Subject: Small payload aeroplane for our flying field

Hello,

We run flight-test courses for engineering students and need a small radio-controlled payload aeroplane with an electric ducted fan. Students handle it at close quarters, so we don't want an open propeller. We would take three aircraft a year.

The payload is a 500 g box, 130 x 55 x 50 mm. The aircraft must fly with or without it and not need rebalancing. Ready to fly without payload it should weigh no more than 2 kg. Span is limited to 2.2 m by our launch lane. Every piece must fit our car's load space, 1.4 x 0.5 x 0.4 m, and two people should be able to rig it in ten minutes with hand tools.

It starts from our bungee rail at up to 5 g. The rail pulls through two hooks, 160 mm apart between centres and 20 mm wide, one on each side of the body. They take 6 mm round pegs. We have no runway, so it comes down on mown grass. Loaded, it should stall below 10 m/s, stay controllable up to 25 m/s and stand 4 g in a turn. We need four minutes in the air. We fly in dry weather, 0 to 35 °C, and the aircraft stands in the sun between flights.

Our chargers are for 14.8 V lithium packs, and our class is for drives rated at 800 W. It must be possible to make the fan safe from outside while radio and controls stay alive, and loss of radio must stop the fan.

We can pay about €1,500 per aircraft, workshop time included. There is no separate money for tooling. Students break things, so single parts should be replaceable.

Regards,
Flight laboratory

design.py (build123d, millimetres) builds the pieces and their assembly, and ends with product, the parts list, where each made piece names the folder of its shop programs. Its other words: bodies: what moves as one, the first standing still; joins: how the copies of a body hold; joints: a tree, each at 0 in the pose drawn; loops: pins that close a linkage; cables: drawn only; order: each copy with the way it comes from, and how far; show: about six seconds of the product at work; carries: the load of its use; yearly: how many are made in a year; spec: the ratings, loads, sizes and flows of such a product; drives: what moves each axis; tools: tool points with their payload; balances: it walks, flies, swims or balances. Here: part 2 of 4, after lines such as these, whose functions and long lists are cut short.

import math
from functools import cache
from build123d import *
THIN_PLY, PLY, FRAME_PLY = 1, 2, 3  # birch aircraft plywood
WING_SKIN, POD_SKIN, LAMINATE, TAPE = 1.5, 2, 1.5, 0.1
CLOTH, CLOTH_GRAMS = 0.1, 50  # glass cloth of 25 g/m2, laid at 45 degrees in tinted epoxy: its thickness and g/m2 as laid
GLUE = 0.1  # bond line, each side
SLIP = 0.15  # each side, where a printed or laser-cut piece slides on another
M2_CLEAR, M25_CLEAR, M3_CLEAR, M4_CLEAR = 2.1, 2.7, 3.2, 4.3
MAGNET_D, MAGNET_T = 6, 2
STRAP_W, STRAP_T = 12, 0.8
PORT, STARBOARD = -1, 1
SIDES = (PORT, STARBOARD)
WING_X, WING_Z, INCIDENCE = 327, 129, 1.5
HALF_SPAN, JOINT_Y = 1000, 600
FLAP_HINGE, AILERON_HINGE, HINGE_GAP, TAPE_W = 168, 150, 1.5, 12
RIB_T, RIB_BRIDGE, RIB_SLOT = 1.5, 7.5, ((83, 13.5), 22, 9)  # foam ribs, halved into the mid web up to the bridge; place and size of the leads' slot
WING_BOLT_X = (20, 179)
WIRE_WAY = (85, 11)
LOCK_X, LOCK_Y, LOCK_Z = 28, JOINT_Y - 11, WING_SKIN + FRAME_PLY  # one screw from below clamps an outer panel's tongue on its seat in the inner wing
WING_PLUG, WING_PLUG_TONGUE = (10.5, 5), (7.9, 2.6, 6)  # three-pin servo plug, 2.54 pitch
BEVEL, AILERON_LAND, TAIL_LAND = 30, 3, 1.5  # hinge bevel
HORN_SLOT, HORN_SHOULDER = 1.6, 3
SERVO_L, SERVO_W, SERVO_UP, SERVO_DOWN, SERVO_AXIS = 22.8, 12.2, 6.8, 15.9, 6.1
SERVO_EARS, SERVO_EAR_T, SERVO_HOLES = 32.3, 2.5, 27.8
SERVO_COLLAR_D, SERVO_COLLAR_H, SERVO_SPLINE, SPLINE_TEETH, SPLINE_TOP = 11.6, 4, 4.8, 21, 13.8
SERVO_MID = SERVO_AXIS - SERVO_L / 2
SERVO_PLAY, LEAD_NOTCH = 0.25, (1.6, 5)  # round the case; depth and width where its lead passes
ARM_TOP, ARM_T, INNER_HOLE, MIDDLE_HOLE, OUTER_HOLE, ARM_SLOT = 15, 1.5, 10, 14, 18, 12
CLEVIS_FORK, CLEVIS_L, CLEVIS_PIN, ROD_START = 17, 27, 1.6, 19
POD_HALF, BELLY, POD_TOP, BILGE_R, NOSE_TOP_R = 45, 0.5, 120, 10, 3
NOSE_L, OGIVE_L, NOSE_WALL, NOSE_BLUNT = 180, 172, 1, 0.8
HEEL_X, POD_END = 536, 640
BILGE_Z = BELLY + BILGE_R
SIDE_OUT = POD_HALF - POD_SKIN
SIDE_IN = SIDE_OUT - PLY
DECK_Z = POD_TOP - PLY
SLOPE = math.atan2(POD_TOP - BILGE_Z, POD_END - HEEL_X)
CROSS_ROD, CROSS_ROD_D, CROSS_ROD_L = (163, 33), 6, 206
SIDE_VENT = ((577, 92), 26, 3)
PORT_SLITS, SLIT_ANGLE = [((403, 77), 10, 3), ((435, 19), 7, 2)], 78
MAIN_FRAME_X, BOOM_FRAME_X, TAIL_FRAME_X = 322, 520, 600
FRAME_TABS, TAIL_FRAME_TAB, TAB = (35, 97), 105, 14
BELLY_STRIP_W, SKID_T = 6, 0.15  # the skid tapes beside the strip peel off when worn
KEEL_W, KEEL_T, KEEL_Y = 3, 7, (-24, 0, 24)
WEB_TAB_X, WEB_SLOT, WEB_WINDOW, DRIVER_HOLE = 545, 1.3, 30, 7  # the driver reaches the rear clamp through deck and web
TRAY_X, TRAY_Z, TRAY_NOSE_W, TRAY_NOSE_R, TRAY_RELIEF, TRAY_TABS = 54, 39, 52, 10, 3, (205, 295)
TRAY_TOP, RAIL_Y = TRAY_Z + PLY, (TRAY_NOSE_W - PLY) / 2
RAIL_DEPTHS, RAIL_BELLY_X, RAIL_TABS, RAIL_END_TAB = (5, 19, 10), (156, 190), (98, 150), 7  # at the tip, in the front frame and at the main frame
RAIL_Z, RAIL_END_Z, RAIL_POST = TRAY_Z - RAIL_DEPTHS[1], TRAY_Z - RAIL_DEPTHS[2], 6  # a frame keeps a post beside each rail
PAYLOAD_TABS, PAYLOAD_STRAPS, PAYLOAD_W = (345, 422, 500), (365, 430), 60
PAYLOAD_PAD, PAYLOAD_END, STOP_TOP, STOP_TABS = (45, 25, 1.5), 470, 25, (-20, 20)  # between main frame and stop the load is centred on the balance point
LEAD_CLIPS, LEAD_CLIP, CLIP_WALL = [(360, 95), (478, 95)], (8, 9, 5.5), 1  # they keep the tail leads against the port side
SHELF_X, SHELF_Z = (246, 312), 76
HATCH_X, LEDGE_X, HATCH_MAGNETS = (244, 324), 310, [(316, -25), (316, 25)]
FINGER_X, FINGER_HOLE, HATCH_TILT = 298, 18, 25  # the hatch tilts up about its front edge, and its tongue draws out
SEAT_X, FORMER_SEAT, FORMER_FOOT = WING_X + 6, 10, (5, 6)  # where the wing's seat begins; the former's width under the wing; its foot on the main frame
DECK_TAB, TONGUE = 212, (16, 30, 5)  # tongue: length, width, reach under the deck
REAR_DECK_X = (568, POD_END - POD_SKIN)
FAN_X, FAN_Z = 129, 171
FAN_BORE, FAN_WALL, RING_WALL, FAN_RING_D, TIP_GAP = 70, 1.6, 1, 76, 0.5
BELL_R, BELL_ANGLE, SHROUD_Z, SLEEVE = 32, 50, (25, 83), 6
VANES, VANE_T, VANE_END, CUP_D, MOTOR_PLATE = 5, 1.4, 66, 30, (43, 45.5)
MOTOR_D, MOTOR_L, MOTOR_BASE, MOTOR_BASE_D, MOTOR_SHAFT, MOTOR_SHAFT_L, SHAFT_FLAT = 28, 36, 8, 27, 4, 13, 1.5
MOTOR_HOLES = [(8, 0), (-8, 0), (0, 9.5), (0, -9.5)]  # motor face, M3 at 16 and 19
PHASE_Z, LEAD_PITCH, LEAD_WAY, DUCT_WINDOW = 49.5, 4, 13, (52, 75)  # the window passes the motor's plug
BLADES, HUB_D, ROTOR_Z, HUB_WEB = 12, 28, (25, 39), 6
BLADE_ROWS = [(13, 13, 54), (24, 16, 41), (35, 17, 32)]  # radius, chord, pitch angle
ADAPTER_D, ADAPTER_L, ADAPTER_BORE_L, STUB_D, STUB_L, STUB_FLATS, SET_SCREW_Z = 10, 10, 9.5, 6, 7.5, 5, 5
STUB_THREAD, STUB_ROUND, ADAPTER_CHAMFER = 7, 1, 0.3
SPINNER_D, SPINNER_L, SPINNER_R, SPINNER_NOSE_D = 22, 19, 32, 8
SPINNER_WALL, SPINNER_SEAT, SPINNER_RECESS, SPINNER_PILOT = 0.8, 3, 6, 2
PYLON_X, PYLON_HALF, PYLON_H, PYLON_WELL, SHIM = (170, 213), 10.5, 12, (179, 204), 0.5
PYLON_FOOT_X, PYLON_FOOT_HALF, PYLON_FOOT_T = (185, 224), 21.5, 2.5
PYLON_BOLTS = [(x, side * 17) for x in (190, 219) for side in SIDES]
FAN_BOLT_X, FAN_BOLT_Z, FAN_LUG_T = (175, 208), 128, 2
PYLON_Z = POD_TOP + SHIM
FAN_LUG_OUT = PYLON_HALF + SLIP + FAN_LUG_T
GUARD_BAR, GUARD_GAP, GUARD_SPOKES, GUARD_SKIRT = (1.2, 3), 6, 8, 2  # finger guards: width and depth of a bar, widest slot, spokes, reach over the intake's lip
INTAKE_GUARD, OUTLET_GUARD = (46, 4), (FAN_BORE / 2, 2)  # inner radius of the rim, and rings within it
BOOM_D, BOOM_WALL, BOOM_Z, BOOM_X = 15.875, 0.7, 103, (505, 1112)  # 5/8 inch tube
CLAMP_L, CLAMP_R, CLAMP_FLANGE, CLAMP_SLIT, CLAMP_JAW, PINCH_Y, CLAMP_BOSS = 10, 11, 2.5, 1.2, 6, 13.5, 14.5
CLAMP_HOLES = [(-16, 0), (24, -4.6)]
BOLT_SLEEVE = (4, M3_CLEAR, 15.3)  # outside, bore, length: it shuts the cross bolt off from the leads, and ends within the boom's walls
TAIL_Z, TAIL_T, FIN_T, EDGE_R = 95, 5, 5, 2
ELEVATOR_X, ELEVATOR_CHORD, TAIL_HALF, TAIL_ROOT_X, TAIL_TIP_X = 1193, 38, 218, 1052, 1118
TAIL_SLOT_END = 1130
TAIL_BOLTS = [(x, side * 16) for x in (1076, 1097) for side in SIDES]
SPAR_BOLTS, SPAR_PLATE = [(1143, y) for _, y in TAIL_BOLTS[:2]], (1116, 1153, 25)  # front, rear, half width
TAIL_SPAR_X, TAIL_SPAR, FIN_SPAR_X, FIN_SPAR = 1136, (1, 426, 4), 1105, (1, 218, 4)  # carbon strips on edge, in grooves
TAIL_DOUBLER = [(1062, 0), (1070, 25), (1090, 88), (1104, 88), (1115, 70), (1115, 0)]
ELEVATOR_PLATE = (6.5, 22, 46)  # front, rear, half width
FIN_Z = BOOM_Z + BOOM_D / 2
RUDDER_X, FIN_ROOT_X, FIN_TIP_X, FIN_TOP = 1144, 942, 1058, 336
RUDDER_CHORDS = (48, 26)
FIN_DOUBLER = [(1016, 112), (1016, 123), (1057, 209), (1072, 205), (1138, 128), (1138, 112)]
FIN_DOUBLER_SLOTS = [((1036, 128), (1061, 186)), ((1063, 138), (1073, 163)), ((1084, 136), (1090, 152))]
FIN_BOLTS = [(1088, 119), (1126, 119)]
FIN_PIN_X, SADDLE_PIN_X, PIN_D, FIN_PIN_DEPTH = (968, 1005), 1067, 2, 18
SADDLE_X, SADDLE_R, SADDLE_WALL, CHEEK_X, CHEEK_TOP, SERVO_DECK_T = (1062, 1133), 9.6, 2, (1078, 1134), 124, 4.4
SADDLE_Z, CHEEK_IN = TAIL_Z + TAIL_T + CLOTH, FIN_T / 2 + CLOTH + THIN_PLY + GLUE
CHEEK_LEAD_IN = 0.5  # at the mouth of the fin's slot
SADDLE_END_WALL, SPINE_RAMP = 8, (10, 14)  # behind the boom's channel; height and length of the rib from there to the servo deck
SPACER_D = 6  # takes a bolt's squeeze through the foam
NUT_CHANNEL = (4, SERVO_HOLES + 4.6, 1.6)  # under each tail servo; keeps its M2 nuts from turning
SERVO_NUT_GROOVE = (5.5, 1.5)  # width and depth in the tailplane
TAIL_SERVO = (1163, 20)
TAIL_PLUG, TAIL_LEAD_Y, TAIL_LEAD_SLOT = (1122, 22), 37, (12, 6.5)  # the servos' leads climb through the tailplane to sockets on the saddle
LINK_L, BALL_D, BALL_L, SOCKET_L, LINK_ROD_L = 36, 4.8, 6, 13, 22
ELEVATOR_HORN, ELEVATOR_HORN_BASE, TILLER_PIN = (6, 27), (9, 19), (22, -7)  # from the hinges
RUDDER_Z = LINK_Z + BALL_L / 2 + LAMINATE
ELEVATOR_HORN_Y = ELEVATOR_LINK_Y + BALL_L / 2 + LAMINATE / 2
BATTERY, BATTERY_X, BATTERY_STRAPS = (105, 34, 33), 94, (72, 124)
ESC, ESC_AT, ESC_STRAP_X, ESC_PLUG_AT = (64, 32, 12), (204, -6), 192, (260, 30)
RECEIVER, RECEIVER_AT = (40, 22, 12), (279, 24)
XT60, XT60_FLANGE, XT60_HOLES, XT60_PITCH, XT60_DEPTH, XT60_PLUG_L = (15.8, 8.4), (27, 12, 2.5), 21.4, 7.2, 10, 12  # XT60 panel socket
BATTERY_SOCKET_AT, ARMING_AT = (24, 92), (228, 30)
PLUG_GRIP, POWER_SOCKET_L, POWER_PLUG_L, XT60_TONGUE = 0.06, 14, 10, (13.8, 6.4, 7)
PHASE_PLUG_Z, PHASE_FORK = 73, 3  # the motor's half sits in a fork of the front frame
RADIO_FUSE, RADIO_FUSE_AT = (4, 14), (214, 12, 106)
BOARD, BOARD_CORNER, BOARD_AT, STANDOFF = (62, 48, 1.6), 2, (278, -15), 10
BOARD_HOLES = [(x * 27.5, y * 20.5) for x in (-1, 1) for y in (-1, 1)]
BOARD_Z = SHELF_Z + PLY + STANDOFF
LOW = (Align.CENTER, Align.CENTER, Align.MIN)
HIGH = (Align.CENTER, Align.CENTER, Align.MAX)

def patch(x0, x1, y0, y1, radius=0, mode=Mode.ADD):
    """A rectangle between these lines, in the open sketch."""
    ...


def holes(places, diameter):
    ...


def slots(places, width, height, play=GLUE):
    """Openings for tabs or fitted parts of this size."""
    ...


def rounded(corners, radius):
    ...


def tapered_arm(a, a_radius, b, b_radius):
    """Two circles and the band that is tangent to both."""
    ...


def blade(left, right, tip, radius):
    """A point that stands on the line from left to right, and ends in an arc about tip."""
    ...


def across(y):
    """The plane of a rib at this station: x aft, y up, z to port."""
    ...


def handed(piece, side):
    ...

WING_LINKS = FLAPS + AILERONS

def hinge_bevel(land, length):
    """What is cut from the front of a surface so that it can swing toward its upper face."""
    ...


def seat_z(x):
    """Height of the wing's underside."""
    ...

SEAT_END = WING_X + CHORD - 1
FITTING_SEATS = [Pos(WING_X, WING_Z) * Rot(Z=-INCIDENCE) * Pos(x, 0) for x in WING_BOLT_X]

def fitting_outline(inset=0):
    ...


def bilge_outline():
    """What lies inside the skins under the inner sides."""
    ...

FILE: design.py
def make_heel():
    with BuildPart() as heel:
        extrude(bilge_outline(), amount=FRAME_PLY)
    return heel.part


def strap_slots(stations, y, width):
    slots([(x, y + side * (width + STRAP_T) / 2) for x in stations for side in SIDES], STRAP_W, STRAP_T, 0.8)


def make_battery_tray():
    """Reaches forward into the nose with the battery, and carries the speed controller behind it"""
    with BuildPart() as tray:
        with BuildSketch():
            patch(TRAY_X, NOSE_L + TRAY_NOSE_R, -TRAY_NOSE_W / 2, TRAY_NOSE_W / 2, TRAY_NOSE_R)
            patch(NOSE_L, MAIN_FRAME_X, -SIDE_IN, SIDE_IN)
            for x in TRAY_TABS:
                patch(x - TAB / 2, x + TAB / 2, -SIDE_OUT, SIDE_OUT)
            holes([(NOSE_L, side * (TRAY_NOSE_W + TRAY_RELIEF) / 2) for side in SIDES], TRAY_RELIEF)
            slots([(x, side * RAIL_Y) for x in RAIL_TABS for side in SIDES], TAB, PLY)
            strap_slots(BATTERY_STRAPS, 0, BATTERY[1])
            strap_slots([ESC_STRAP_X], ESC_AT[1], ESC[1])
            for window in ((139, 171, -15, 15), (204, 241, -35, 35), (246, 271, -35, 17), (276, 317, -35, 35)):
                patch(*window, 5, Mode.SUBTRACT)
        extrude(amount=PLY)
    return tray.part


def make_battery_rail():
    """On edge under each side of the tray, it carries the battery's landing load to the front and main frames"""
    tip = TRAY_X + TRAY_NOSE_R
    with BuildPart() as rail:
        with BuildSketch():
            Polygon((tip, TRAY_Z), (tip, TRAY_Z - RAIL_DEPTHS[0]), *[(x, RAIL_Z) for x in RAIL_BELLY_X], (MAIN_FRAME_X, RAIL_END_Z), (MAIN_FRAME_X, TRAY_Z), align=None)
            for x in RAIL_TABS:
                patch(x - TAB / 2, x + TAB / 2, TRAY_Z, TRAY_TOP)
            patch(MAIN_FRAME_X, MAIN_FRAME_X + FRAME_PLY, RAIL_END_Z, RAIL_END_Z + RAIL_END_TAB)
            holes([CROSS_ROD], CROSS_ROD_D + 1)
        extrude(amount=PLY)
    return rail.part


def make_payload_tray():
    front = MAIN_FRAME_X + FRAME_PLY
    with BuildPart() as tray:
        with BuildSketch():
            patch(front, BOOM_FRAME_X, -SIDE_IN, SIDE_IN)
            for x in PAYLOAD_TABS:
                patch(x - TAB / 2, x + TAB / 2, -SIDE_OUT, SIDE_OUT)
            strap_slots(PAYLOAD_STRAPS, 0, PAYLOAD_W)
            slots([(PAYLOAD_END + FRAME_PLY / 2, y) for y in STOP_TABS], FRAME_PLY, TAB)
            for window in ((331, 355, -34, 34), (375, 420, -34, -13), (375, 420, 13, 34), (440, 464, -34, 34), (479, 514, -34, 34)):
                patch(*window, 8, Mode.SUBTRACT)
        extrude(amount=PLY)
    return tray.part


def make_payload_stop():
    with BuildPart() as stop:
        with BuildSketch() as outline:
            patch(-PAYLOAD_W / 2, PAYLOAD_W / 2, BILGE_Z + PLY, STOP_TOP)
            fillet(outline.vertices().sort_by(Axis.Y)[-2:], 5)
            for y in STOP_TABS:
                patch(y - TAB / 2, y + TAB / 2, BILGE_Z, BILGE_Z + PLY)
        extrude(amount=FRAME_PLY)
    return stop.part


def make_radio_shelf():
    with BuildPart() as shelf:
        with BuildSketch():
            patch(*SHELF_X, -SIDE_IN, SIDE_IN)
            patch((sum(SHELF_X) - TAB) / 2, (sum(SHELF_X) + TAB) / 2, -SIDE_OUT, SIDE_OUT)
            holes([(BOARD_AT[0] + x, BOARD_AT[1] + y) for x, y in BOARD_HOLES], M25_CLEAR)
            strap_slots(RECEIVER_AT[:1], RECEIVER_AT[1], RECEIVER[1])
            with Locations(BOARD_AT):
                RectangleRounded(50, 38, 10, mode=Mode.SUBTRACT)
        extrude(amount=PLY)
    return shelf.part


def make_fan_deck():
    with BuildPart() as deck:
        with BuildSketch():
            patch(NOSE_L, HATCH_X[0], -SIDE_OUT, SIDE_OUT)
            slots([(DECK_TAB, side * SIDE_OUT) for side in SIDES], TAB, 2 * PLY)
            holes(PYLON_BOLTS, M3_CLEAR)
            patch(NOSE_L, PYLON_WELL[1], -LEAD_WAY / 2, LEAD_WAY / 2, mode=Mode.SUBTRACT)  # the motor's plug passes here
            slots([ARMING_AT], *XT60)
            holes([(ARMING_AT[0] + way * XT60_HOLES / 2, ARMING_AT[1]) for way in (-1, 1)], M25_CLEAR)
        extrude(amount=PLY)
    return deck.part


def make_hatch_ledge():
    middle = (LEDGE_X + MAIN_FRAME_X) / 2
    with BuildPart() as ledge:
        with BuildSketch():
            patch(LEDGE_X, MAIN_FRAME_X, -SIDE_IN, SIDE_IN)
            patch(middle - TAB / 4, middle + TAB / 4, -SIDE_OUT, SIDE_OUT)
            holes(HATCH_MAGNETS, MAGNET_D + GLUE)
        extrude(amount=PLY)
    return ledge.part


def make_hatch():
    with BuildPart() as hatch:
        with BuildSketch():
            patch(HATCH_X[0] + 0.3, HATCH_X[1], 0.3 - SIDE_OUT, SIDE_OUT - 0.3, 1)
            holes(HATCH_MAGNETS, MAGNET_D + GLUE)
            with Locations((271, 0)), GridLocations(0, 12, 1, 5):
                SlotOverall(26, 4, mode=Mode.SUBTRACT)  # cooling air for the board
            holes([(FINGER_X, 0)], FINGER_HOLE)
        extrude(amount=PLY)
    return hatch.part


def make_hatch_tongue():
    with BuildPart() as tongue:
        with BuildSketch():
            RectangleRounded(*TONGUE[:2], 3)
        extrude(amount=PLY)
    return tongue.part


FORMER_X = MAIN_FRAME_X + FRAME_PLY
FORMER_SECTION = [(0, -FORMER_FOOT[1]), (FORMER_FOOT[0], -FORMER_FOOT[1]), *[(x - FORMER_X, seat_z(x) - DECK_Z) for x in (SEAT_X + FORMER_SEAT, SEAT_X)], (0, POD_TOP - DECK_Z)]


def make_wing_former():
    """A bevelled strip between the inner sides, which shuts the pod from the hatch up to the wing; y aft and z up from the main frame's top"""
    with BuildPart() as former:
        with BuildSketch(Plane.YZ):
            Polygon(*FORMER_SECTION, align=None)
        extrude(amount=SIDE_IN, both=True)
    return former.part


def make_rear_deck():
    with BuildPart() as deck:
        with BuildSketch():
            patch(*REAR_DECK_X, -SIDE_OUT, SIDE_OUT)
            holes([(TAIL_FRAME_X - CLAMP_L / 2, PINCH_Y)], DRIVER_HOLE)
        extrude(amount=POD_SKIN)
    return deck.part


def make_rear_panel():
    """x runs up the slope from the heel."""
    along = lambda z: (z - BILGE_Z) / math.sin(SLOPE)
    with BuildPart() as panel:
        with BuildSketch():
            patch(0, along(DECK_Z - POD_SKIN * math.cos(SLOPE)), -SIDE_OUT, SIDE_OUT)
            with Locations((along(BOOM_Z) - POD_SKIN / 2, 0)):
                Ellipse((BOOM_D / 2 + 1.3) / math.sin(SLOPE), BOOM_D / 2 + 0.6, mode=Mode.SUBTRACT)
            with Locations((55, 0)), GridLocations(0, 14, 1, 4):
                SlotOverall(60, 6, mode=Mode.SUBTRACT)  # cooling air outlet
        extrude(amount=POD_SKIN)
    return panel.part


def pod_side_view(side):
    rise = WING_X + WING_BOLT_X[0]
    with BuildSketch() as view:
        Polygon((NOSE_L, 0), (HEEL_X, 0), (HEEL_X, BILGE_Z), (POD_END, POD_TOP), (REAR_DECK_X[0], POD_TOP), (SEAT_END, seat_z(SEAT_END)),
                (rise, seat_z(rise)), (rise, POD_TOP), (NOSE_L, POD_TOP), align=None)
        with Locations(*[seat * Pos(0, 0.2) for seat in FITTING_SEATS]):
            add(fitting_outline(-0.5), mode=Mode.SUBTRACT)
        with Locations(SIDE_VENT[0]):
            SlotOverall(*SIDE_VENT[1:], mode=Mode.SUBTRACT)
        if side == PORT:
            for at, length, width in PORT_SLITS:
                with Locations(at):
                    SlotOverall(length, width, rotation=SLIT_ANGLE, mode=Mode.SUBTRACT)
    return view.sketch


def pod_skin(side):
    """One side and half of the belly, bent hot round the bilge."""
    with BuildPart() as skin:
        with BuildSketch(Plane.YZ.offset(NOSE_L)):
            patch(-POD_HALF, POD_HALF, BELLY, 2 * POD_TOP, BILGE_R)
            patch(-SIDE_OUT, SIDE_OUT, BELLY + POD_SKIN, 2 * POD_TOP, BILGE_R - POD_SKIN, Mode.SUBTRACT)
            patch(GLUE, POD_END, 0, WING_Z, mode=Mode.INTERSECT)
        extrude(amount=POD_END - NOSE_L)
        extrude(across(0) * pod_side_view(side), amount=POD_HALF + 1, both=True, mode=Mode.INTERSECT)
    return handed(skin.part, side)


def make_left_pod_skin():
    return pod_skin(PORT)


def make_right_pod_skin():
    return pod_skin(STARBOARD)


KEEL_L = HEEL_X - NOSE_L


def make_keel():
    with BuildPart() as keel:
        with BuildSketch(Plane.YZ):
            Rectangle(KEEL_W, KEEL_T)
        extrude(amount=KEEL_L)
    return keel.part


def make_belly_strip():
    with BuildPart() as strip:
        with BuildSketch():
            patch(NOSE_L, HEEL_X, -BELLY_STRIP_W / 2, BELLY_STRIP_W / 2, 2)
        extrude(amount=BELLY)
    return strip.part


def make_skid_tape():
    """Wear skin of the starboard belly and bilge, about the middle of its length."""
    with BuildPart() as tape:
        with BuildSketch(Plane.YZ):
            patch(-POD_HALF - SKID_T, POD_HALF + SKID_T, BELLY - SKID_T, POD_TOP, BILGE_R + SKID_T)
            patch(-POD_HALF, POD_HALF, BELLY, POD_TOP, BILGE_R, Mode.SUBTRACT)
            patch(BELLY_STRIP_W / 2, POD_HALF + 1, 0, BILGE_Z, mode=Mode.INTERSECT)
        extrude(amount=(HEEL_X - NOSE_L) / 2, both=True)
    return tape.part


# ================================================================ fan
BORE_R = FAN_BORE / 2
SHROUD_R = BORE_R + FAN_WALL
LIP_R = BORE_R + BELL_R - (BELL_R - RING_WALL / 2) * math.cos(math.radians(BELL_ANGLE)) + RING_WALL / 2  # the intake's widest and foremost edge
LIP_Z = SHROUD_Z[0] - (BELL_R - RING_WALL / 2) * math.sin(math.radians(BELL_ANGLE)) - RING_WALL / 2


def make_intake_ring():
    """Bell mouth; its sleeve fits over the shroud."""
    throat, turn = SHROUD_Z[0], math.radians(BELL_ANGLE)
    bell = lambda depth, angle: (BORE_R + BELL_R - (BELL_R - depth) * math.cos(angle), throat - (BELL_R - depth) * math.sin(angle))
    lip = (Vector(bell(RING_WALL / 2, turn)) + Vector(math.sin(turn), -math.cos(turn)) * RING_WALL / 2)
    sleeve, end = SHROUD_R + GLUE, throat + SLEEVE
    with BuildPart() as ring:
        with BuildSketch(Plane.XZ):
            with BuildLine():
                ThreePointArc(bell(0, 0), bell(0, turn / 2), bell(0, turn))
                ThreePointArc(bell(0, turn), lip, bell(RING_WALL, turn))
                ThreePointArc(bell(RING_WALL, turn), bell(RING_WALL, turn * 2 / 3), (sleeve + RING_WALL, throat - 10))
                Polyline((sleeve + RING_WALL, throat - 10), (sleeve + RING_WALL, end), (sleeve, end), (sleeve, throat + FAN_WALL + GLUE), bell(0, 0))
            make_face()
        revolve(axis=Axis.Z)
    return ring.part


def motor_vents(z):
    """Cooling air for the windings passes the plate and the motor's base."""
    with BuildSketch(Plane.XY.offset(z)) as vents:
        with PolarLocations(10.5, 4, 45):
            SlotOverall(7, 4, rotation=90)
    return vents.sketch


def make_shroud():
    """Moulded duct with two lugs and fixed vanes; a short cup centres the motor's base, and leaves its bell in the fan's blast."""
    front, rear = SHROUD_Z
    bolt_y, cup_end = FAN_BOLT_Z - FAN_Z, MOTOR_PLATE[1] + MOTOR_BASE
    with BuildPart() as vane:
        with BuildSketch(Plane.XZ):
            Polygon((CUP_D / 2 - 0.5, MOTOR_PLATE[0]), (BORE_R + 0.5, MOTOR_PLATE[0]), (BORE_R + 0.5, VANE_END), (CUP_D / 2 - 0.5, cup_end), align=None)
        extrude(amount=VANE_T / 2, both=True)
    with BuildPart() as shroud:
        with BuildSketch(Plane.XZ):
            Polygon((BORE_R, front), (BORE_R, rear), (FAN_RING_D / 2, rear), (FAN_RING_D / 2, rear - 2), (SHROUD_R, rear - 4), (SHROUD_R, front + FAN_WALL), align=None)
            patch(0, BORE_R + 0.5, front - 1, front + 0.5, mode=Mode.SUBTRACT)
            patch(ADAPTER_D / 2 + 0.3, CUP_D / 2, *MOTOR_PLATE)
            patch(MOTOR_BASE_D / 2 + 0.05, CUP_D / 2, MOTOR_PLATE[1], cup_end)
        revolve(axis=Axis.Z)
        with PolarLocations(0, VANES, 90):
            add(vane.part)
        with Locations(*[(*at, MOTOR_PLATE[1]) for at in MOTOR_HOLES]):
            Hole(M3_CLEAR / 2, MOTOR_PLATE[1] - MOTOR_PLATE[0])
        extrude(motor_vents(MOTOR_PLATE[0]), amount=MOTOR_PLATE[1] - MOTOR_PLATE[0], mode=Mode.SUBTRACT)
        with BuildSketch(Plane.XY.offset(rear)):
            for side in SIDES:
                patch(side * (FAN_LUG_OUT - FAN_LUG_T), side * FAN_LUG_OUT, bolt_y - 4, -BORE_R + 3)
            Circle(BORE_R + 0.5, mode=Mode.SUBTRACT)
        extrude(amount=FAN_BOLT_X[0] - FAN_X - 5 - rear)
        with Locations(*[Plane((0, bolt_y, x - FAN_X), z_dir=(1, 0, 0)) for x in FAN_BOLT_X]):
            Cylinder(M3_CLEAR / 2, 2 * FAN_LUG_OUT, mode=Mode.SUBTRACT)
        with BuildSketch(Plane.XZ):
            patch(-LEAD_WAY / 2, LEAD_WAY / 2, MOTOR_PLATE[1] + 1, cup_end + 1)  # open to the rear: the motor slides in with its leads on
        extrude(amount=CUP_D / 2, mode=Mode.SUBTRACT)
        with BuildSketch(Plane.XZ.offset(BORE_R - 2)):
            patch(-LEAD_WAY / 2, LEAD_WAY / 2, *DUCT_WINDOW, 2)
        extrude(amount=2 + FAN_WALL, mode=Mode.SUBTRACT)
    return shroud.part


def make_pylon():
    with BuildPart() as pylon:
        with BuildSketch():
            patch(*PYLON_FOOT_X, -PYLON_FOOT_HALF, PYLON_FOOT_HALF, 4)
        extrude(amount=PYLON_FOOT_T)
        with BuildSketch():
            patch(*PYLON_X, -PYLON_HALF, PYLON_HALF, 2)
        extrude(amount=PYLON_H)
        chamfer(pylon.edges().group_by(Axis.Z)[-1], 0.6)
        with BuildSketch():
            patch(*PYLON_WELL, 1.8 - PYLON_HALF, PYLON_HALF - 1.8, 1)
            with Locations(*PYLON_BOLTS):
                Circle(M3_CLEAR / 2)
        extrude(amount=PYLON_H, mode=Mode.SUBTRACT)
        with Locations(*[Plane((x, 0, FAN_BOLT_Z - PYLON_Z), z_dir=(0, 1, 0)) for x in FAN_BOLT_X]):
            Cylinder(M3_CLEAR / 2, 2 * PYLON_HALF, mode=Mode.SUBTRACT)
    return pylon.part


def guard_bars(bore, rings):
    """Rings and spokes round a plate, which covers what turns in the middle."""
    width = GUARD_BAR[0]
    with BuildSketch() as bars:
        for k in range(rings + 1):
            outside = bore - GUARD_GAP - k * (GUARD_GAP + width)
            Circle(outside)
            if k < rings:
                Circle(outside - width, mode=Mode.SUBTRACT)
        start, end = outside - 1, bore + 0.5
        with PolarLocations((start + end) / 2, GUARD_SPOKES):
            Rectangle(end - start, width)
    return bars.sketch


def make_intake_guard():
    """Its bars lie ahead of z = 0, and its skirt reaches aft over the intake's lip."""
    bore, rings = INTAKE_GUARD
    inside = LIP_R + GLUE
    with BuildPart() as guard:
        with BuildSketch():
            Circle(inside + GUARD_BAR[0])
            Circle(bore, mode=Mode.SUBTRACT)
            add(guard_bars(bore, rings))
        extrude(amount=-GUARD_BAR[1])
        with BuildSketch():
            Circle(inside + GUARD_BAR[0])
            Circle(inside, mode=Mode.SUBTRACT)
        extrude(amount=GUARD_SKIRT)
    return guard.part


def make_outlet_guard():
    """Its rim stands on the duct's rear edge at z = 0, and keeps the bars clear of the motor's bell."""
    bore, rings = OUTLET_GUARD
    with BuildPart() as guard:
        with BuildSketch():
            Circle(bore + GUARD_BAR[0])
            Circle(bore, mode=Mode.SUBTRACT)
        extrude(amount=2 * GUARD_BAR[1])
        with BuildSketch(Plane.XY.offset(GUARD_BAR[1])):
            add(guard_bars(bore, rings))
        extrude(amount=GUARD_BAR[1])
    return guard.part


def make_shaft_adapter():
    """Body along +z from its shoulder; the stub with two flats drives the rotor"""
    with BuildPart() as adapter:
        Cylinder(ADAPTER_D / 2, ADAPTER_L, align=LOW)
        Cylinder(STUB_D / 2, STUB_L, align=HIGH)
        chamfer(adapter.edges().group_by(Axis.Z)[0] + adapter.edges().group_by(Axis.Z)[-1], ADAPTER_CHAMFER)
        with Locations(*[(0, side * (STUB_FLATS / 2 + 1), -STUB_L) for side in SIDES]):
            Box(STUB_D, 2, STUB_L - STUB_ROUND, align=LOW, mode=Mode.SUBTRACT)
        with Locations((0, 0, ADAPTER_L)):
            Hole(MOTOR_SHAFT / 2, ADAPTER_BORE_L)
        with Locations((0, 0, -STUB_L)):
            Cylinder(1.5, STUB_THREAD, align=LOW, mode=Mode.SUBTRACT)  # M3
        with Locations(Plane((0, 0, SET_SCREW_Z), z_dir=(1, 0, 0))):
            Cylinder(1.5, 2 * ADAPTER_D, mode=Mode.SUBTRACT)  # two opposed M3 set screws, for balance
    return adapter.part


def make_spinner():
    """A shell round a boss; stands on z = 0."""
    rim, boss, crown = (SPINNER_D / 2 - SPINNER_WALL, 0), (SPINNER_NOSE_D / 2, 0), (SPINNER_NOSE_D / 2, SPINNER_L - 2 * SPINNER_WALL)
    with BuildPart() as spinner:
        with BuildSketch(Plane.XZ):
            with BuildLine():
                Polyline((SPINNER_NOSE_D / 2, SPINNER_L), (0, SPINNER_L), (0, 0), boss, crown)
                RadiusArc(crown, rim, SPINNER_R)
                Line(rim, (SPINNER_D / 2, 0))
                RadiusArc((SPINNER_D / 2, 0), (SPINNER_NOSE_D / 2, SPINNER_L), -SPINNER_R)
            make_face()
        revolve(axis=Axis.Z)
        with Locations((0, 0, SPINNER_L)):
            CounterBoreHole(M3_CLEAR / 2, SPINNER_RECESS / 2, SPINNER_SEAT)
        Cylinder(STUB_D / 2, SPINNER_PILOT, align=LOW, mode=Mode.SUBTRACT)
    return spinner.part


def make_fan_rotor():
    """Turns anticlockwise as seen from the front, which tightens the spinner's screw."""
    width = ROTOR_Z[1] - ROTOR_Z[0]
    with BuildPart() as one:
        for radius, chord, angle in BLADE_ROWS:
            with BuildSketch(Plane.YZ.offset(radius)):
                with BuildLine():
                    nose, tail = (Vector(0, width / 2) + Vector(way * chord / 2, 0).rotate(Axis.Z, angle) for way in (-1, 1))
                    SagittaArc(tail, nose, 1.4)
                    SagittaArc(tail, nose, 0.3)
                make_face()
        loft()
        Cylinder(BORE_R - TIP_GAP, width, align=LOW, mode=Mode.INTERSECT)
    with BuildPart() as rotor:
        with BuildSketch(Plane.XZ):
            Polygon((0, 0), (SPINNER_D / 2, 0), (HUB_D / 2, 1.5), (HUB_D / 2, width), (HUB_D / 2 - 2, width), (HUB_D / 2 - 2, HUB_WEB), (0, HUB_WEB), align=None)
        revolve(axis=Axis.Z)
        with PolarLocations(0, BLADES):
            add(one.part)
        with BuildSketch():
            Circle(STUB_D / 2)
            Rectangle(STUB_D + 1, STUB_FLATS + 0.1, mode=Mode.INTERSECT)
        extrude(amount=width, mode=Mode.SUBTRACT)
        with Locations((0, 0, HUB_WEB)):
            Hole(STUB_D / 2, STUB_ROUND + 0.5)
            with PolarLocations(9, BLADES):
                Box(5, 2.6, HUB_WEB - 2, align=HIGH, mode=Mode.SUBTRACT)  # between the hub's ribs
    return rotor.part


def make_motor_stator():
    """Mounting face on z = 0; base, bearing tube and windings."""
    with BuildPart() as stator:
        Cylinder(MOTOR_BASE_D / 2, MOTOR_BASE, align=LOW)
        with BuildSketch(Plane.XY.offset(MOTOR_BASE)):
            Circle(11)
            with PolarLocations(9.5, 12):
                Rectangle(5, 0.9, mode=Mode.SUBTRACT)  # between the coils
        extrude(amount=MOTOR_L - MOTOR_BASE - 4)
        Hole(MOTOR_SHAFT / 2 + 0.03)
        with Locations(*MOTOR_HOLES):
            Cylinder(1.5, 5, align=LOW, mode=Mode.SUBTRACT)
        extrude(motor_vents(0), amount=MOTOR_BASE, mode=Mode.SUBTRACT)
    return stator.part


def make_motor_bell():
    """Magnet bell with the shaft, which leaves through the mounting face."""
    with BuildPart() as bell:
        with Locations((0, 0, MOTOR_L)):
            Cylinder(MOTOR_D / 2, MOTOR_L - MOTOR_BASE - 0.5, align=HIGH)
        chamfer(bell.edges().group_by(Axis.Z)[-1], 1.5)
        with Locations((0, 0, MOTOR_L - 3.5)):
            Cylinder(11.3, MOTOR_L, align=HIGH, mode=Mode.SUBTRACT)
        with Locations((0, 0, MOTOR_L)):
            with PolarLocations(8, 6):
                Hole(2.2, 4)
            Cylinder(MOTOR_SHAFT / 2 - 0.01, MOTOR_L + MOTOR_SHAFT_L, align=HIGH)
        with Locations((SHAFT_FLAT + 1, 0, -MOTOR_SHAFT_L)):
            Box(2, MOTOR_SHAFT, 8, align=LOW, mode=Mode.SUBTRACT)
    return bell.part


# ================================================================ boom and tail
CROSS_BOLT_X = BOOM_FRAME_X - CLAMP_L / 2


def make_boom():
    """Along x from its front end."""
    with BuildPart() as boom:
        with BuildSketch(Plane.YZ):
            Circle(BOOM_D / 2)
            Circle(BOOM_D / 2 - BOOM_WALL, mode=Mode.SUBTRACT)
        extrude(amount=BOOM_X[1] - BOOM_X[0])
        with Locations((CROSS_BOLT_X - BOOM_X[0], 0, 0)):
            Hole((BOLT_SLEEVE[0] + GLUE) / 2)
        with Locations(*[(x - BOOM_X[0], 0, 0) for x in FIN_PIN_X], Plane((SADDLE_PIN_X - BOOM_X[0], 0, 0), z_dir=(0, 1, 0))):
            Hole((PIN_D + GLUE) / 2)
    return boom.part


def make_bolt_sleeve():
    """Bonded across the boom before the leads are drawn in"""
    outside, bore, length = BOLT_SLEEVE
    with BuildPart() as sleeve:
        Cylinder(outside / 2, length)
        Hole(bore / 2)
    return sleeve.part


def make_boom_clamp():
    """Slit collar, deeper below, where the tail's load bears; its flange lies on z = 0, against the frame"""
    (fixed_x, _), (jaw_x, jaw_y) = CLAMP_HOLES
    drop = CLAMP_BOSS - CLAMP_R
    with BuildPart() as clamp:
        with BuildSketch():
            SlotCenterPoint((0, -drop / 2), (0, 0), 2 * CLAMP_R)
            patch(0, PINCH_Y + 5, -CLAMP_JAW, CLAMP_JAW)
            patch(-4, 4, -CLAMP_BOSS, CLAMP_R)
        extrude(amount=-CLAMP_L)
        with BuildSketch():
            for y in (0, -drop):
                add(tapered_arm((0, y), CLAMP_R - 1, (fixed_x, 0), 4))
            add(tapered_arm((0, jaw_y - 3), 6.8, (jaw_x, jaw_y), 3.8))
            holes(CLAMP_HOLES, M3_CLEAR)
        extrude(amount=-CLAMP_FLANGE)
        Hole((BOOM_D + 0.1) / 2)
        for z, way in ((0, 1), (-CLAMP_L, -1)):
            with Locations(Plane((0, 0, z), z_dir=(0, 0, way))):
                Cone((BOOM_D + 0.1) / 2, (BOOM_D + 0.1) / 2 + 0.5, 0.5, align=HIGH, mode=Mode.SUBTRACT)  # lead-in
        with Locations((CLAMP_R, 0, 0)):
            Box(2 * CLAMP_R, CLAMP_SLIT, CLAMP_L, align=HIGH, mode=Mode.SUBTRACT)
        for x, underside in ((PINCH_Y, CLAMP_JAW), (0, CLAMP_BOSS)):
            with Locations(Plane((x, -underside, -CLAMP_L / 2), z_dir=(0, 1, 0))):
                Cylinder(M3_CLEAR / 2, 30, align=LOW, mode=Mode.SUBTRACT)
                Cylinder(2, 4, align=LOW, mode=Mode.SUBTRACT)  # M3 heat-set insert
    return clamp.part


TAIL_SERVO_SCREWS = [(TAIL_SERVO[0], side * TAIL_SERVO[1] + way * SERVO_HOLES / 2) for side in SIDES for way in (-1, 1)]

def make_tail_saddle():
    """Straddles the boom, holds the fin between its cheeks, and carries the tailplane and both servos with their sockets"""
    axis, slot = BOOM_Z - SADDLE_Z, CHEEK_IN
    with BuildPart() as saddle:
        with BuildSketch(Plane.YZ.offset(SADDLE_X[0])):
            with Locations((0, axis)):
                Circle(SADDLE_R)
            patch(-SADDLE_R, SADDLE_R, 0, 2 * SADDLE_R, mode=Mode.INTERSECT)
        extrude(amount=SADDLE_X[1] - SADDLE_X[0])
        with BuildSketch():
            patch(*CHEEK_X, -slot - SADDLE_WALL, slot + SADDLE_WALL)
        extrude(amount=CHEEK_TOP - SADDLE_Z)
        with BuildSketch():
            patch(TAIL_BOLTS[0][0] - 6, TAIL_BOLTS[-1][0] + 6, TAIL_BOLTS[0][1] - 5, TAIL_BOLTS[-1][1] + 5, 5)
            patch(TAIL_PLUG[0] - WING_PLUG[0] / 2, TAIL_PLUG[0] + WING_PLUG[0] / 2, -TAIL_PLUG[1], TAIL_PLUG[1], 2)
            with Locations((SPAR_BOLTS[0][0], 0)):
                SlotCenterToCenter(2 * SPAR_BOLTS[1][1], 10, rotation=90)
            holes(TAIL_BOLTS + SPAR_BOLTS, M3_CLEAR)
        extrude(amount=SADDLE_WALL)
        with BuildSketch():
            patch(SADDLE_X[1], TAIL_SERVO[0], -slot - SADDLE_WALL, slot + SADDLE_WALL)
            patch(TAIL_SERVO[0] - 8.5, TAIL_SERVO[0] + 8.5, TAIL_SERVO_SCREWS[0][1] - 4, TAIL_SERVO_SCREWS[-1][1] + 4, 4)
            with Locations(*[(TAIL_SERVO[0], side * TAIL_SERVO[1]) for side in SIDES]):
                RectangleRounded(SERVO_W + 2 * SERVO_PLAY, SERVO_L + 2 * SERVO_PLAY, 0.5, mode=Mode.SUBTRACT)
            slots([(TAIL_SERVO[0], side * (TAIL_SERVO[1] + SERVO_L / 2)) for side in SIDES], LEAD_NOTCH[1], 2 * LEAD_NOTCH[0], 0)
            holes(TAIL_SERVO_SCREWS, M2_CLEAR + GLUE)
        extrude(amount=SERVO_DECK_T)
        with BuildSketch(across(0)):
            Polygon((SADDLE_X[1], SERVO_DECK_T), (SADDLE_X[1] + SPINE_RAMP[1], SERVO_DECK_T), (SADDLE_X[1], SPINE_RAMP[0]), align=None)
        extrude(amount=slot + SADDLE_WALL, both=True)
        with BuildSketch():
            with Locations(*[(TAIL_SERVO[0], side * TAIL_SERVO[1]) for side in SIDES]):
                Rectangle(NUT_CHANNEL[0] + 2 * SLIP, NUT_CHANNEL[1] + 2 * SLIP)
        extrude(amount=NUT_CHANNEL[2], mode=Mode.SUBTRACT)
        with BuildSketch(Plane.YZ.offset(SADDLE_X[0])):
            with Locations((0, axis)):
                Circle(BOOM_D / 2 + GLUE)
            patch(-BOOM_D / 2 - GLUE, BOOM_D / 2 + GLUE, -1, axis)
            patch(-slot, slot, 0, CHEEK_TOP)
        extrude(amount=SADDLE_X[1] - SADDLE_END_WALL - SADDLE_X[0], mode=Mode.SUBTRACT)
        with BuildSketch(Plane.XY.offset(FIN_Z - SADDLE_Z)):
            patch(SADDLE_X[0], CHEEK_X[0], -SADDLE_R, SADDLE_R)
            patch(*CHEEK_X, -slot, slot)
        extrude(amount=CHEEK_TOP, mode=Mode.SUBTRACT)
        chamfer(saddle.edges().group_by(Axis.Z)[-1].filter_by(Axis.X).sort_by(Axis.Y)[1:-1], CHEEK_LEAD_IN)
        with BuildSketch(across(0)):
            with Locations(*[(x, z - SADDLE_Z) for x, z in FIN_BOLTS]):
                Circle(M3_CLEAR / 2)
            with Locations((SADDLE_PIN_X, axis)):
                Circle((PIN_D + GLUE) / 2)
            with Locations((TAIL_PLUG[0], SADDLE_WALL + WING_PLUG[1] / 2)):
                Circle(WING_PLUG[1] / 2 - GLUE)  # the tail leads
        extrude(amount=SADDLE_R, both=True, mode=Mode.SUBTRACT)
    return saddle.part


def straight_edges(piece, a, b):
    """The upper and lower edge that run from a to b in plan."""
    on_line = lambda v: abs((v.X - a[0]) * (b[1] - a[1]) - (v.Y - a[1]) * (b[0] - a[0])) < 1e-3 * math.dist(a, b)
    return [e for e in piece.edges() if all(map(on_line, e.vertices())) and abs((e % 0).Z) < 0.5]


def tail_sheet(plan, round_edges, thickness, grown=0):
    """A sheet on z = 0, rounded along these edges."""
    with BuildPart() as sheet:
        extrude(Pos(Z=-grown) * plan, amount=thickness + 2 * grown, dir=(0, 0, 1))
        fillet([e for edge in round_edges for e in straight_edges(sheet, *edge)], EDGE_R + grown)
    return sheet.part


def tail_cloth(sheet, *openings):
    """Wrapped round the edge that lies away from the hinge, it makes the sheet a sandwich; it stops at the hinge tape"""
    with BuildPart() as cloth:
        add(Pos(X=math.copysign(CLOTH, sheet[0].bounding_box().center().X)) * tail_sheet(*sheet, CLOTH))
        add(tail_sheet(*sheet), mode=Mode.SUBTRACT)
        for opening in openings:
            extrude(opening, amount=2 * TAIL_T, both=True, mode=Mode.SUBTRACT)
        Box(TAPE_W, 2 * FIN_TOP, 2 * CLOTH, align=HIGH, mode=Mode.SUBTRACT)
        add(hinge_bevel(TAIL_LAND, FIN_TOP), mode=Mode.SUBTRACT)
    return cloth.part


def spar_groove(ends, spar):
    with BuildSketch() as groove:
        SlotCenterPoint((Vector(ends[0]) + Vector(ends[1])) / 2, ends[1], spar[0] + 2 * GLUE)
    return groove.sketch


# Tailplane and elevator: x from the hinge.
TAIL_LEADING_EDGES = [((TAIL_ROOT_X - ELEVATOR_X, 0), (TAIL_TIP_X - ELEVATOR_X, side * TAIL_HALF)) for side in SIDES]
TAIL_SPAR_ENDS = [(TAIL_SPAR_X - ELEVATOR_X, side * TAIL_SPAR[1] / 2) for side in SIDES]


def boom_slot():
    with BuildSketch() as slot:
        patch(TAIL_ROOT_X - ELEVATOR_X - 10, TAIL_SLOT_END - ELEVATOR_X, -BOOM_D / 2 - GLUE, BOOM_D / 2 + GLUE, 3)
    return slot.sketch


def tailplane_sheet():
    (root, left), (_, right) = TAIL_LEADING_EDGES
    with BuildSketch() as plan:
        Polygon(root, left, (-HINGE_GAP / 2, -TAIL_HALF), (-HINGE_GAP / 2, TAIL_HALF), right, align=None)
        add(boom_slot(), mode=Mode.SUBTRACT)
    return plan.sketch, TAIL_LEADING_EDGES, TAIL_T


def tailplane_openings():
    """For the spacers, for each servo with the root of its lead, and for its plug."""
    with BuildSketch() as openings:
        with Locations(*[(x - ELEVATOR_X, y) for x, y in TAIL_BOLTS + SPAR_BOLTS]):
            Circle(SPACER_D / 2 + GLUE)
        for side in SIDES:
            with Locations((TAIL_SERVO[0] - ELEVATOR_X, side * (TAIL_SERVO[1] + LEAD_NOTCH[0] / 2))):
                RectangleRounded(SERVO_W + 1.4, SERVO_L + LEAD_NOTCH[0] + 1.4, 1.8)
            with Locations((TAIL_PLUG[0] - ELEVATOR_X, side * TAIL_LEAD_Y)):
                RectangleRounded(*TAIL_LEAD_SLOT, 1.8)
    return openings.sketch


def servo_nut_groove():
    with BuildSketch() as groove:
        SlotCenterPoint((TAIL_SERVO[0] - ELEVATOR_X, 0), (TAIL_SERVO[0] - ELEVATOR_X, TAIL_SERVO_SCREWS[-1][1]), SERVO_NUT_GROOVE[0])
    return groove.sketch


def make_tailplane():
    with BuildPart() as tailplane:
        add(tail_sheet(*tailplane_sheet()))
        extrude(tailplane_openings(), amount=TAIL_T, mode=Mode.SUBTRACT)
        extrude(Plane.XY.offset(TAIL_T) * servo_nut_groove(), amount=-SERVO_NUT_GROOVE[1], mode=Mode.SUBTRACT)
        extrude(Plane.XY.offset(TAIL_T) * spar_groove(TAIL_SPAR_ENDS, TAIL_SPAR), amount=-TAIL_SPAR[2], mode=Mode.SUBTRACT)
    return tailplane.part


def make_tailplane_cloth():
    with BuildPart() as cloth:
        add(tail_cloth(tailplane_sheet(), boom_slot(), tailplane_openings()))
        extrude(Plane.XY.offset(TAIL_T) * servo_nut_groove(), amount=CLOTH, mode=Mode.SUBTRACT)
    return cloth.part


def elevator_horn_slot(longer=0):
    with BuildSketch() as slot:
        SlotCenterPoint((sum(ELEVATOR_HORN_BASE) / 2, ELEVATOR_HORN_Y), (ELEVATOR_HORN_BASE[1] + longer, ELEVATOR_HORN_Y), HORN_SLOT)
    return slot.sketch


ELEVATOR_TRAILING_EDGE = ((ELEVATOR_CHORD, -TAIL_HALF), (ELEVATOR_CHORD, TAIL_HALF))


def elevator_sheet():
    with BuildSketch() as plan:
        patch(HINGE_GAP / 2, ELEVATOR_CHORD, -TAIL_HALF, TAIL_HALF)
    return plan.sketch, [ELEVATOR_TRAILING_EDGE], TAIL_T


def make_elevator():
    with BuildPart() as elevator:
        add(tail_sheet(*elevator_sheet()))
        extrude(elevator_horn_slot(), amount=TAIL_T, mode=Mode.SUBTRACT)
        add(hinge_bevel(TAIL_LAND, TAIL_HALF), mode=Mode.SUBTRACT)
    return elevator.part


def make_elevator_cloth():
    return tail_cloth(elevator_sheet(), elevator_horn_slot(HORN_SHOULDER))


def make_elevator_plate():
    front, rear, half = ELEVATOR_PLATE
    with BuildPart() as plate:
        with BuildSketch():
            patch(front, rear, -half, half, 4)
            add(elevator_horn_slot(), mode=Mode.SUBTRACT)
        extrude(amount=THIN_PLY)
    return plate.part


def make_elevator_horn():
    front, rear = ELEVATOR_HORN_BASE
    with BuildPart() as horn:
        with BuildSketch():
            patch(front, rear, -CLOTH - THIN_PLY, TAIL_T)
            add(blade((front - HORN_SHOULDER, TAIL_T), (rear + HORN_SHOULDER, TAIL_T), ELEVATOR_HORN, 3))
            holes([ELEVATOR_HORN], M2_CLEAR)
        extrude(amount=LAMINATE)
    return horn.part


def make_tail_doubler():
    with BuildPart() as doubler:
        with BuildSketch():
            add(rounded(TAIL_DOUBLER[:-1] + [(x, -y) for x, y in TAIL_DOUBLER[-2:0:-1]], 7))
            holes(TAIL_BOLTS, M3_CLEAR)
        extrude(amount=THIN_PLY)
    return doubler.part


def make_spar_plate():
    """Spreads the two bolts that hold the tailplane's spar to the saddle."""
    front, rear, half = SPAR_PLATE
    with BuildPart() as plate:
        with BuildSketch():
            patch(front, rear, -half, half, 4)
            holes(SPAR_BOLTS, M3_CLEAR)
        extrude(amount=THIN_PLY)
    return plate.part


# Fin and rudder lie on their port faces: x from the hinge, -y up from the boom's top.
FIN_LEADING_EDGE = ((FIN_ROOT_X - RUDDER_X, 0), (FIN_TIP_X - RUDDER_X, FIN_Z - FIN_TOP))
RUDDER_TRAILING_EDGE = ((RUDDER_CHORDS[0], FIN_Z - RUDDER_Z), (RUDDER_CHORDS[1], FIN_Z - FIN_TOP))
FIN_SPAR_ENDS = [(FIN_SPAR_X - RUDDER_X, y) for y in (0, -FIN_SPAR[1])]


def fin_sheet():
    with BuildSketch() as plan:
        Polygon(*FIN_LEADING_EDGE, (-HINGE_GAP / 2, FIN_Z - FIN_TOP), (-HINGE_GAP / 2, 0), align=None)
    return plan.sketch, [FIN_LEADING_EDGE], FIN_T


def fin_openings():
    with BuildSketch() as openings:
        with Locations(*[(x - RUDDER_X, FIN_Z - z) for x, z in FIN_BOLTS]):
            Circle(SPACER_D / 2 + GLUE)
    return openings.sketch


def make_fin():
    with BuildPart() as fin:
        add(tail_sheet(*fin_sheet()))
        extrude(fin_openings(), amount=FIN_T, mode=Mode.SUBTRACT)
        extrude(Plane.XY.offset(FIN_T) * spar_groove(FIN_SPAR_ENDS, FIN_SPAR), amount=-FIN_SPAR[2], mode=Mode.SUBTRACT)
        with Locations(*[Plane((x - RUDDER_X, 0, FIN_T / 2), z_dir=(0, 1, 0)) for x in FIN_PIN_X]):
            Hole((PIN_D + GLUE) / 2, FIN_PIN_DEPTH + 1)
    return fin.part


def make_fin_cloth():
    return tail_cloth(fin_sheet(), fin_openings())


def rudder_sheet():
    foot, head = RUDDER_TRAILING_EDGE
    with BuildSketch() as plan:
        Polygon(foot, head, (HINGE_GAP / 2, head[1]), (HINGE_GAP / 2, foot[1]), align=None)
    return plan.sketch, [RUDDER_TRAILING_EDGE], FIN_T


def make_rudder():
    with BuildPart() as rudder:
        add(tail_sheet(*rudder_sheet()))
        add(hinge_bevel(TAIL_LAND, FIN_TOP), mode=Mode.SUBTRACT)
    return rudder.part


def make_rudder_cloth():
    return tail_cloth(rudder_sheet())


def make_fin_doubler():
    with BuildPart() as doubler:
        with BuildSketch():
            add(rounded(FIN_DOUBLER, 5))
            holes(FIN_BOLTS, M3_CLEAR)
            for a, b in FIN_DOUBLER_SLOTS:
                SlotCenterPoint((Vector(a) + Vector(b)) / 2, b, 6, mode=Mode.SUBTRACT)
        extrude(amount=THIN_PLY)
    return doubler.part


def make_tiller():
    """Under the rudder's foot; x from the hinge"""
    with BuildPart() as tiller:
        with BuildSketch():
            patch(3, RUDDER_CHORDS[0] - 6, 0, FIN_T)
            add(blade((8, 0), (RUDDER_CHORDS[0] - 12, 0), TILLER_PIN, 3.2))
            holes([TILLER_PIN], M2_CLEAR)
        extrude(amount=LAMINATE)
    return tiller.part


# ================================================================ bought units
def make_servo_case():
    with BuildPart() as case:
        with BuildSketch(Plane.XY.offset(-SERVO_DOWN)):
            with Locations((SERVO_MID, 0)):
                RectangleRounded(SERVO_L, SERVO_W, 0.6)
        extrude(amount=SERVO_DOWN + SERVO_UP)
        with BuildSketch():
            with Locations((SERVO_MID, 0)):
                RectangleRounded(SERVO_EARS, SERVO_W, 1)
            holes([(SERVO_MID + way * SERVO_HOLES / 2, 0) for way in (-1, 1)], M2_CLEAR)
        extrude(amount=SERVO_EAR_T)
        with BuildSketch(Plane.XY.offset(SERVO_UP)):
            Circle(SERVO_COLLAR_D / 2)
            with Locations((-6.6, 0)):
                Circle(2.8)  # cover of the second gear
        extrude(amount=SERVO_COLLAR_H)
        with Locations((0, 0, SERVO_UP + SERVO_COLLAR_H)):
            Hole(SERVO_SPLINE / 2 + 0.03, 6)
    return case.part


def spline():
    with BuildSketch() as section:
        Polygon(*[Vector(SERVO_SPLINE / 2 - 0.25 * (k % 2), 0).rotate(Axis.Z, k * 180 / SPLINE_TEETH) for k in range(2 * SPLINE_TEETH)], align=None)
    return section.sketch


def make_servo_output():
    top = SERVO_UP + SERVO_COLLAR_H
    with BuildPart() as output:
        with Locations((0, 0, top)):
            Cylinder(SERVO_SPLINE / 2, 5.8, align=HIGH)
        extrude(Plane.XY.offset(top) * spline(), amount=SPLINE_TOP - top)
        with Locations((0, 0, SPLINE_TOP)):
            Hole(1, 5)  # M2
    return output.part


def make_servo_arm():
    """Along x, on the output's spline."""
    with BuildPart() as arm:
        with Locations((0, 0, ARM_TOP)):
            Cylinder(3.6, ARM_TOP - SERVO_UP - SERVO_COLLAR_H - 0.2, align=HIGH)
        with BuildSketch(Plane.XY.offset(ARM_TOP)):
            add(tapered_arm((0, 0), 3.2, (OUTER_HOLE, 0), 2.3))
            holes([(x, 0) for x in (INNER_HOLE, MIDDLE_HOLE, OUTER_HOLE)], M2_CLEAR)  # opened out for M2
        extrude(amount=-ARM_T)
        extrude(Plane.XY.offset(SPLINE_TOP) * spline(), amount=-SPLINE_TOP, mode=Mode.SUBTRACT)
        Hole(M2_CLEAR / 2)
    return arm.part


def make_clevis():
    with BuildPart() as clevis:
        with BuildSketch():
            add(tapered_arm((0, 0), 2.5, (CLEVIS_FORK, 0), 2))
        extrude(amount=2, both=True)
        Box(2 * CLEVIS_FORK - 2, 6, LAMINATE + 0.2, mode=Mode.SUBTRACT)
        Cylinder(CLEVIS_PIN / 2, 4)
        with BuildSketch(Plane.YZ.offset(CLEVIS_FORK)):
            Circle(1.9)
        extrude(amount=CLEVIS_L - CLEVIS_FORK)
        with Locations(Plane.YZ.offset(CLEVIS_L)):
            Hole(1, CLEVIS_L - CLEVIS_FORK)  # M2
    return clevis.part


def make_link_socket():
    with BuildPart() as socket:
        Cylinder(3.7, 2.6)
        with BuildSketch(Plane.YZ.offset(3.2)):
            Circle(1.8)
        extrude(amount=SOCKET_L - 3.2)
        Sphere(BALL_D / 2 + 0.03, mode=Mode.SUBTRACT)
        with Locations(Plane.YZ.offset(SOCKET_L)):
            Hole(1, 8)  # M2
    return socket.part


def make_link_rod():
    with BuildPart() as rod:
        Cylinder(1, LINK_ROD_L, align=HIGH)  # M2
    return rod.part


def make_link_ball():
    with BuildPart() as ball:
        Sphere(BALL_D / 2)
        Cylinder(1.6, BALL_L)
        Hole(M2_CLEAR / 2)
    return ball.part


def make_tube(outside, bore, length):
    """Carbon tube, spacer or washer, on z = 0."""
    with BuildPart() as tube:
        Cylinder(outside / 2, length, align=LOW)
        Hole(bore / 2)
    return tube.part


def make_insert(d, length):
    """Brass heat-set insert, below z = 0."""
    with BuildPart() as insert:
        Cylinder((d + 1) / 2, length, align=HIGH)
        Hole(d / 2)
    return insert.part


def make_pin(diameter, length):
    """Rod, pin, magnet or fuse, on z = 0."""
    with BuildPart() as pin:
        Cylinder(diameter / 2, length, align=LOW)
        chamfer(pin.edges().filter_by(GeomType.CIRCLE), min(diameter, length) / 10)
    return pin.part


def make_grommet():
    with BuildPart() as grommet:
        Cylinder(BOOM_D / 2 - 0.1, 1.5, align=LOW)
        Cylinder(BOOM_D / 2 - BOOM_WALL + 0.25, 4, align=HIGH)
        Hole(5.5)
    return grommet.part


def make_block(size, radius):
    """Battery, pad, speed controller or receiver, on z = 0."""
    with BuildPart() as block:
        Box(*size, align=LOW)
        fillet(block.edges().filter_by(Axis.X), radius)
    return block.part


def make_strip(size):
    """Pultruded carbon strip, below z = 0."""
    with BuildPart() as strip:
        Box(*size, align=HIGH)
    return strip.part


def make_lead_clip():
    """Sticks on z = 0; the leads run along x, and are pressed in through the slit."""
    length, width, height = LEAD_CLIP
    with BuildPart() as clip:
        with BuildSketch(Plane.YZ):
            patch(-width / 2, width / 2, 0, height, CLIP_WALL)
            patch(CLIP_WALL - width / 2, width / 2 - CLIP_WALL, CLIP_WALL, height - CLIP_WALL, mode=Mode.SUBTRACT)
            patch(-0.4, 0.4, CLIP_WALL, height, mode=Mode.SUBTRACT)
        extrude(amount=length / 2, both=True)
    return clip.part


def make_strap(width, height):
    """Hook-and-loop strap about x, closed round this width and height from z = 0."""
    with BuildPart() as strap:
        with BuildSketch(Plane.YZ):
            patch(-width / 2 - STRAP_T, width / 2 + STRAP_T, -STRAP_T, height + STRAP_T, STRAP_T)
            patch(-width / 2, width / 2, 0, height, mode=Mode.SUBTRACT)
        extrude(amount=STRAP_W / 2, both=True)
    return strap.part


def keyed(width, height):
    """A plug's section, with two corners cut off at one end."""
    with BuildSketch() as section:
        Rectangle(width, height)
        chamfer(section.vertices().sort_by(Axis.X)[-2:], height / 4)
    return section.sketch


def make_xt60_socket():
    """Its flange lies on the panel at z = 0."""
    with BuildPart() as socket:
        with BuildSketch():
            RectangleRounded(*XT60_FLANGE[:2], 3)
            holes([(way * XT60_HOLES / 2, 0) for way in (-1, 1)], M25_CLEAR)
        extrude(amount=XT60_FLANGE[2])
        Box(*XT60, XT60_DEPTH, align=HIGH)
        extrude(Plane.XY.offset(XT60_FLANGE[2]) * keyed(XT60[0] - 2, XT60[1] - 2), amount=-7, mode=Mode.SUBTRACT)
    return socket.part


def make_xt60_plug(bridged):
    with BuildPart() as plug:
        extrude(keyed(XT60[0] - 2 + PLUG_GRIP, XT60[1] - 2 + PLUG_GRIP), amount=-6.8)
        extrude(keyed(*XT60), amount=XT60_PLUG_L)
        if bridged:
            with BuildSketch(Plane.XZ):
                with Locations((0, XT60_PLUG_L)):
                    Circle(XT60_PITCH / 2 + 2.5)
                holes([(0, XT60_PLUG_L + 1)], XT60_PITCH - 2)  # pull ring
            extrude(amount=2, both=True)
    return plug.part


def make_socket(size, tongue, length, play):
    """Its mouth is on z = 0, its body below."""
    with BuildPart() as socket:
        Box(*size, length, align=HIGH)
        extrude(keyed(tongue[0] + play, tongue[1] + play), amount=-tongue[2] - 0.2, mode=Mode.SUBTRACT)
    return socket.part


def make_plug(size, tongue, length):
    with BuildPart() as plug:
        Box(*size, length, align=LOW)
        extrude(keyed(*tongue[:2]), amount=-tongue[2])
    return plug.part


def make_servo_board():
    """Bare board of the 5 V step-down converter and the servo sockets"""
    with BuildPart() as board:
        with BuildSketch():
            RectangleRounded(*BOARD[:2], BOARD_CORNER)
            holes(BOARD_HOLES, M25_CLEAR)
        extrude(amount=BOARD[2])
    return board.part


def make_screw(d, length, head_d, head_h, key, dome=False):
    with BuildPart() as screw:
        Cylinder(head_d / 2, head_h, align=LOW)
        fillet(screw.edges().group_by(Axis.Z)[-1], head_h * (0.75 if dome else 0.1))
        Cylinder(d / 2, length, align=HIGH)
        chamfer(screw.edges().group_by(Axis.Z)[0], d * 0.12)
        with BuildSketch(Plane.XY.offset(head_h)):
            RegularPolygon(key / 2, 6, major_radius=False)
        extrude(amount=-0.55 * head_h, mode=Mode.SUBTRACT)
    return screw.part


def make_cap_screw(d, length):
    """ISO 4762"""
    head_d, key = {2: (3.8, 1.5), 3: (5.5, 2.5), 4: (7, 3)}[d]
    return make_screw(d, length, head_d, d, key)


def make_button_screw(d, length):
    """ISO 7380"""
    return make_screw(d, length, *{2.5: (4.7, 1.4, 1.5), 3: (5.7, 1.65, 2)}[d], dome=True)


def make_set_screw():
    """ISO 4026 M3 x 3"""
    with BuildPart() as screw:
        Cylinder(1.5, 3, align=HIGH)
        chamfer(screw.edges().group_by(Axis.Z)[0], 0.35)
        with BuildSketch():
            RegularPolygon(0.75, 6, major_radius=False)
        extrude(amount=-1.2, mode=Mode.SUBTRACT)
    return screw.part


def make_nut(d, height=None):
    """ISO 4032, or a standoff of that hexagon."""
    flats, usual = {2: (4, 1.6), 2.5: (5, 2), 3: (5.5, 2.4)}[d]
    with BuildPart() as nut:
        with BuildSketch():
            RegularPolygon(flats / 2, 6, major_radius=False)
            Circle(d / 2, mode=Mode.SUBTRACT)
        extrude(amount=height or usual)
    return nut.part


def make_lock_nut(d):
    """ISO 10511, with its nylon ring on top."""
    height, ring = {2: (2.2, 3.8), 3: (4, 5.2)}[d]
    with BuildPart() as nut:
        add(make_nut(d))
        Cylinder(ring / 2, height, align=LOW)
        chamfer(nut.edges().group_by(Axis.Z)[-1], d / 7)
        Hole(d / 2)
    return nut.part


# ================================================================ places
X, Y, Z = Vector(1, 0, 0), Vector(0, 1, 0), Vector(0, 0, 1)


def facing(point, way):
    return Plane(point, z_dir=way).location


def rib_at(side, y0, y1):
    """Place of a flat piece that stands between these stations on that side."""
    return across(max(side * y0, side * y1)).location


def ribs_at(start, side, stations):
    return [WING * across(side * (start + y) + RIB_T / 2).location for y in stations]


def frame_at(x):
    return Plane.YZ.offset(x).location


def turned_over(side, place, thickness):
    """Place of a flat piece on that side, given its place to starboard: to port it is turned over."""
    if side == STARBOARD:
        return place
    plane, flip = Plane(place * Pos(Z=thickness)), lambda v: Vector(v.X, -v.Y, v.Z)
    return Plane(flip(plane.origin), flip(plane.x_dir), -flip(plane.z_dir)).location


def spot(place, *point):
    return (place * Pos(*point)).position


WING = Pos(WING_X, 0, WING_Z) * Rot(Y=INCIDENCE)
FAN = Plane((FAN_X, 0, FAN_Z), Y, X).location
TAIL = Pos(ELEVATOR_X, 0, TAIL_Z)
FIN = Plane((RUDDER_X, -FIN_T / 2, FIN_Z), X, Y).location
FITTINGS = [WING * Plane((x, side * SIDE_OUT, 0), -side * X, side * Y).location for side in SIDES for x in WING_BOLT_X]
CLAMPS = [frame_at(x) * Pos(0, BOOM_Z) for x in (BOOM_FRAME_X, TAIL_FRAME_X)]
XT60_SOCKETS = [Plane((NOSE_L - FRAME_PLY, *BATTERY_SOCKET_AT), Y, -X).location, Pos(*ARMING_AT, POD_TOP)]
XT60_PANELS = (FRAME_PLY, PLY)
PHASE_PLUG = Plane((NOSE_L - FRAME_PLY, ESC_AT[1], PHASE_PLUG_Z), Y, X).location
ESC_PLUG = Plane((*ESC_PLUG_AT, TRAY_TOP + XT60[1] / 2), Y, X).location
FUSE = facing(RADIO_FUSE_AT, -Y)
SERVO_PLUGS = [WING * link.plug for link in WING_LINKS] + [Plane((TAIL_PLUG[0], side * TAIL_PLUG[1], SADDLE_Z + SADDLE_WALL + WING_PLUG[1] / 2), X, side * Y).location for side in SIDES]
JOINT_PLUGS = [WING * Plane((WIRE_WAY[0], side * JOINT_Y, WIRE_WAY[1]), X, side * Y).location for side in SIDES]
LOCKS = [WING * Plane((LOCK_X, side * LOCK_Y, LOCK_Z), side * Y, Z).location for side in SIDES]
COLLARS = [Plane((CROSS_ROD[0], side * SIDE_OUT, CROSS_ROD[1]), X, side * Y).location for side in SIDES]
BOARD_PLACE = Pos(*BOARD_AT, BOARD_Z)
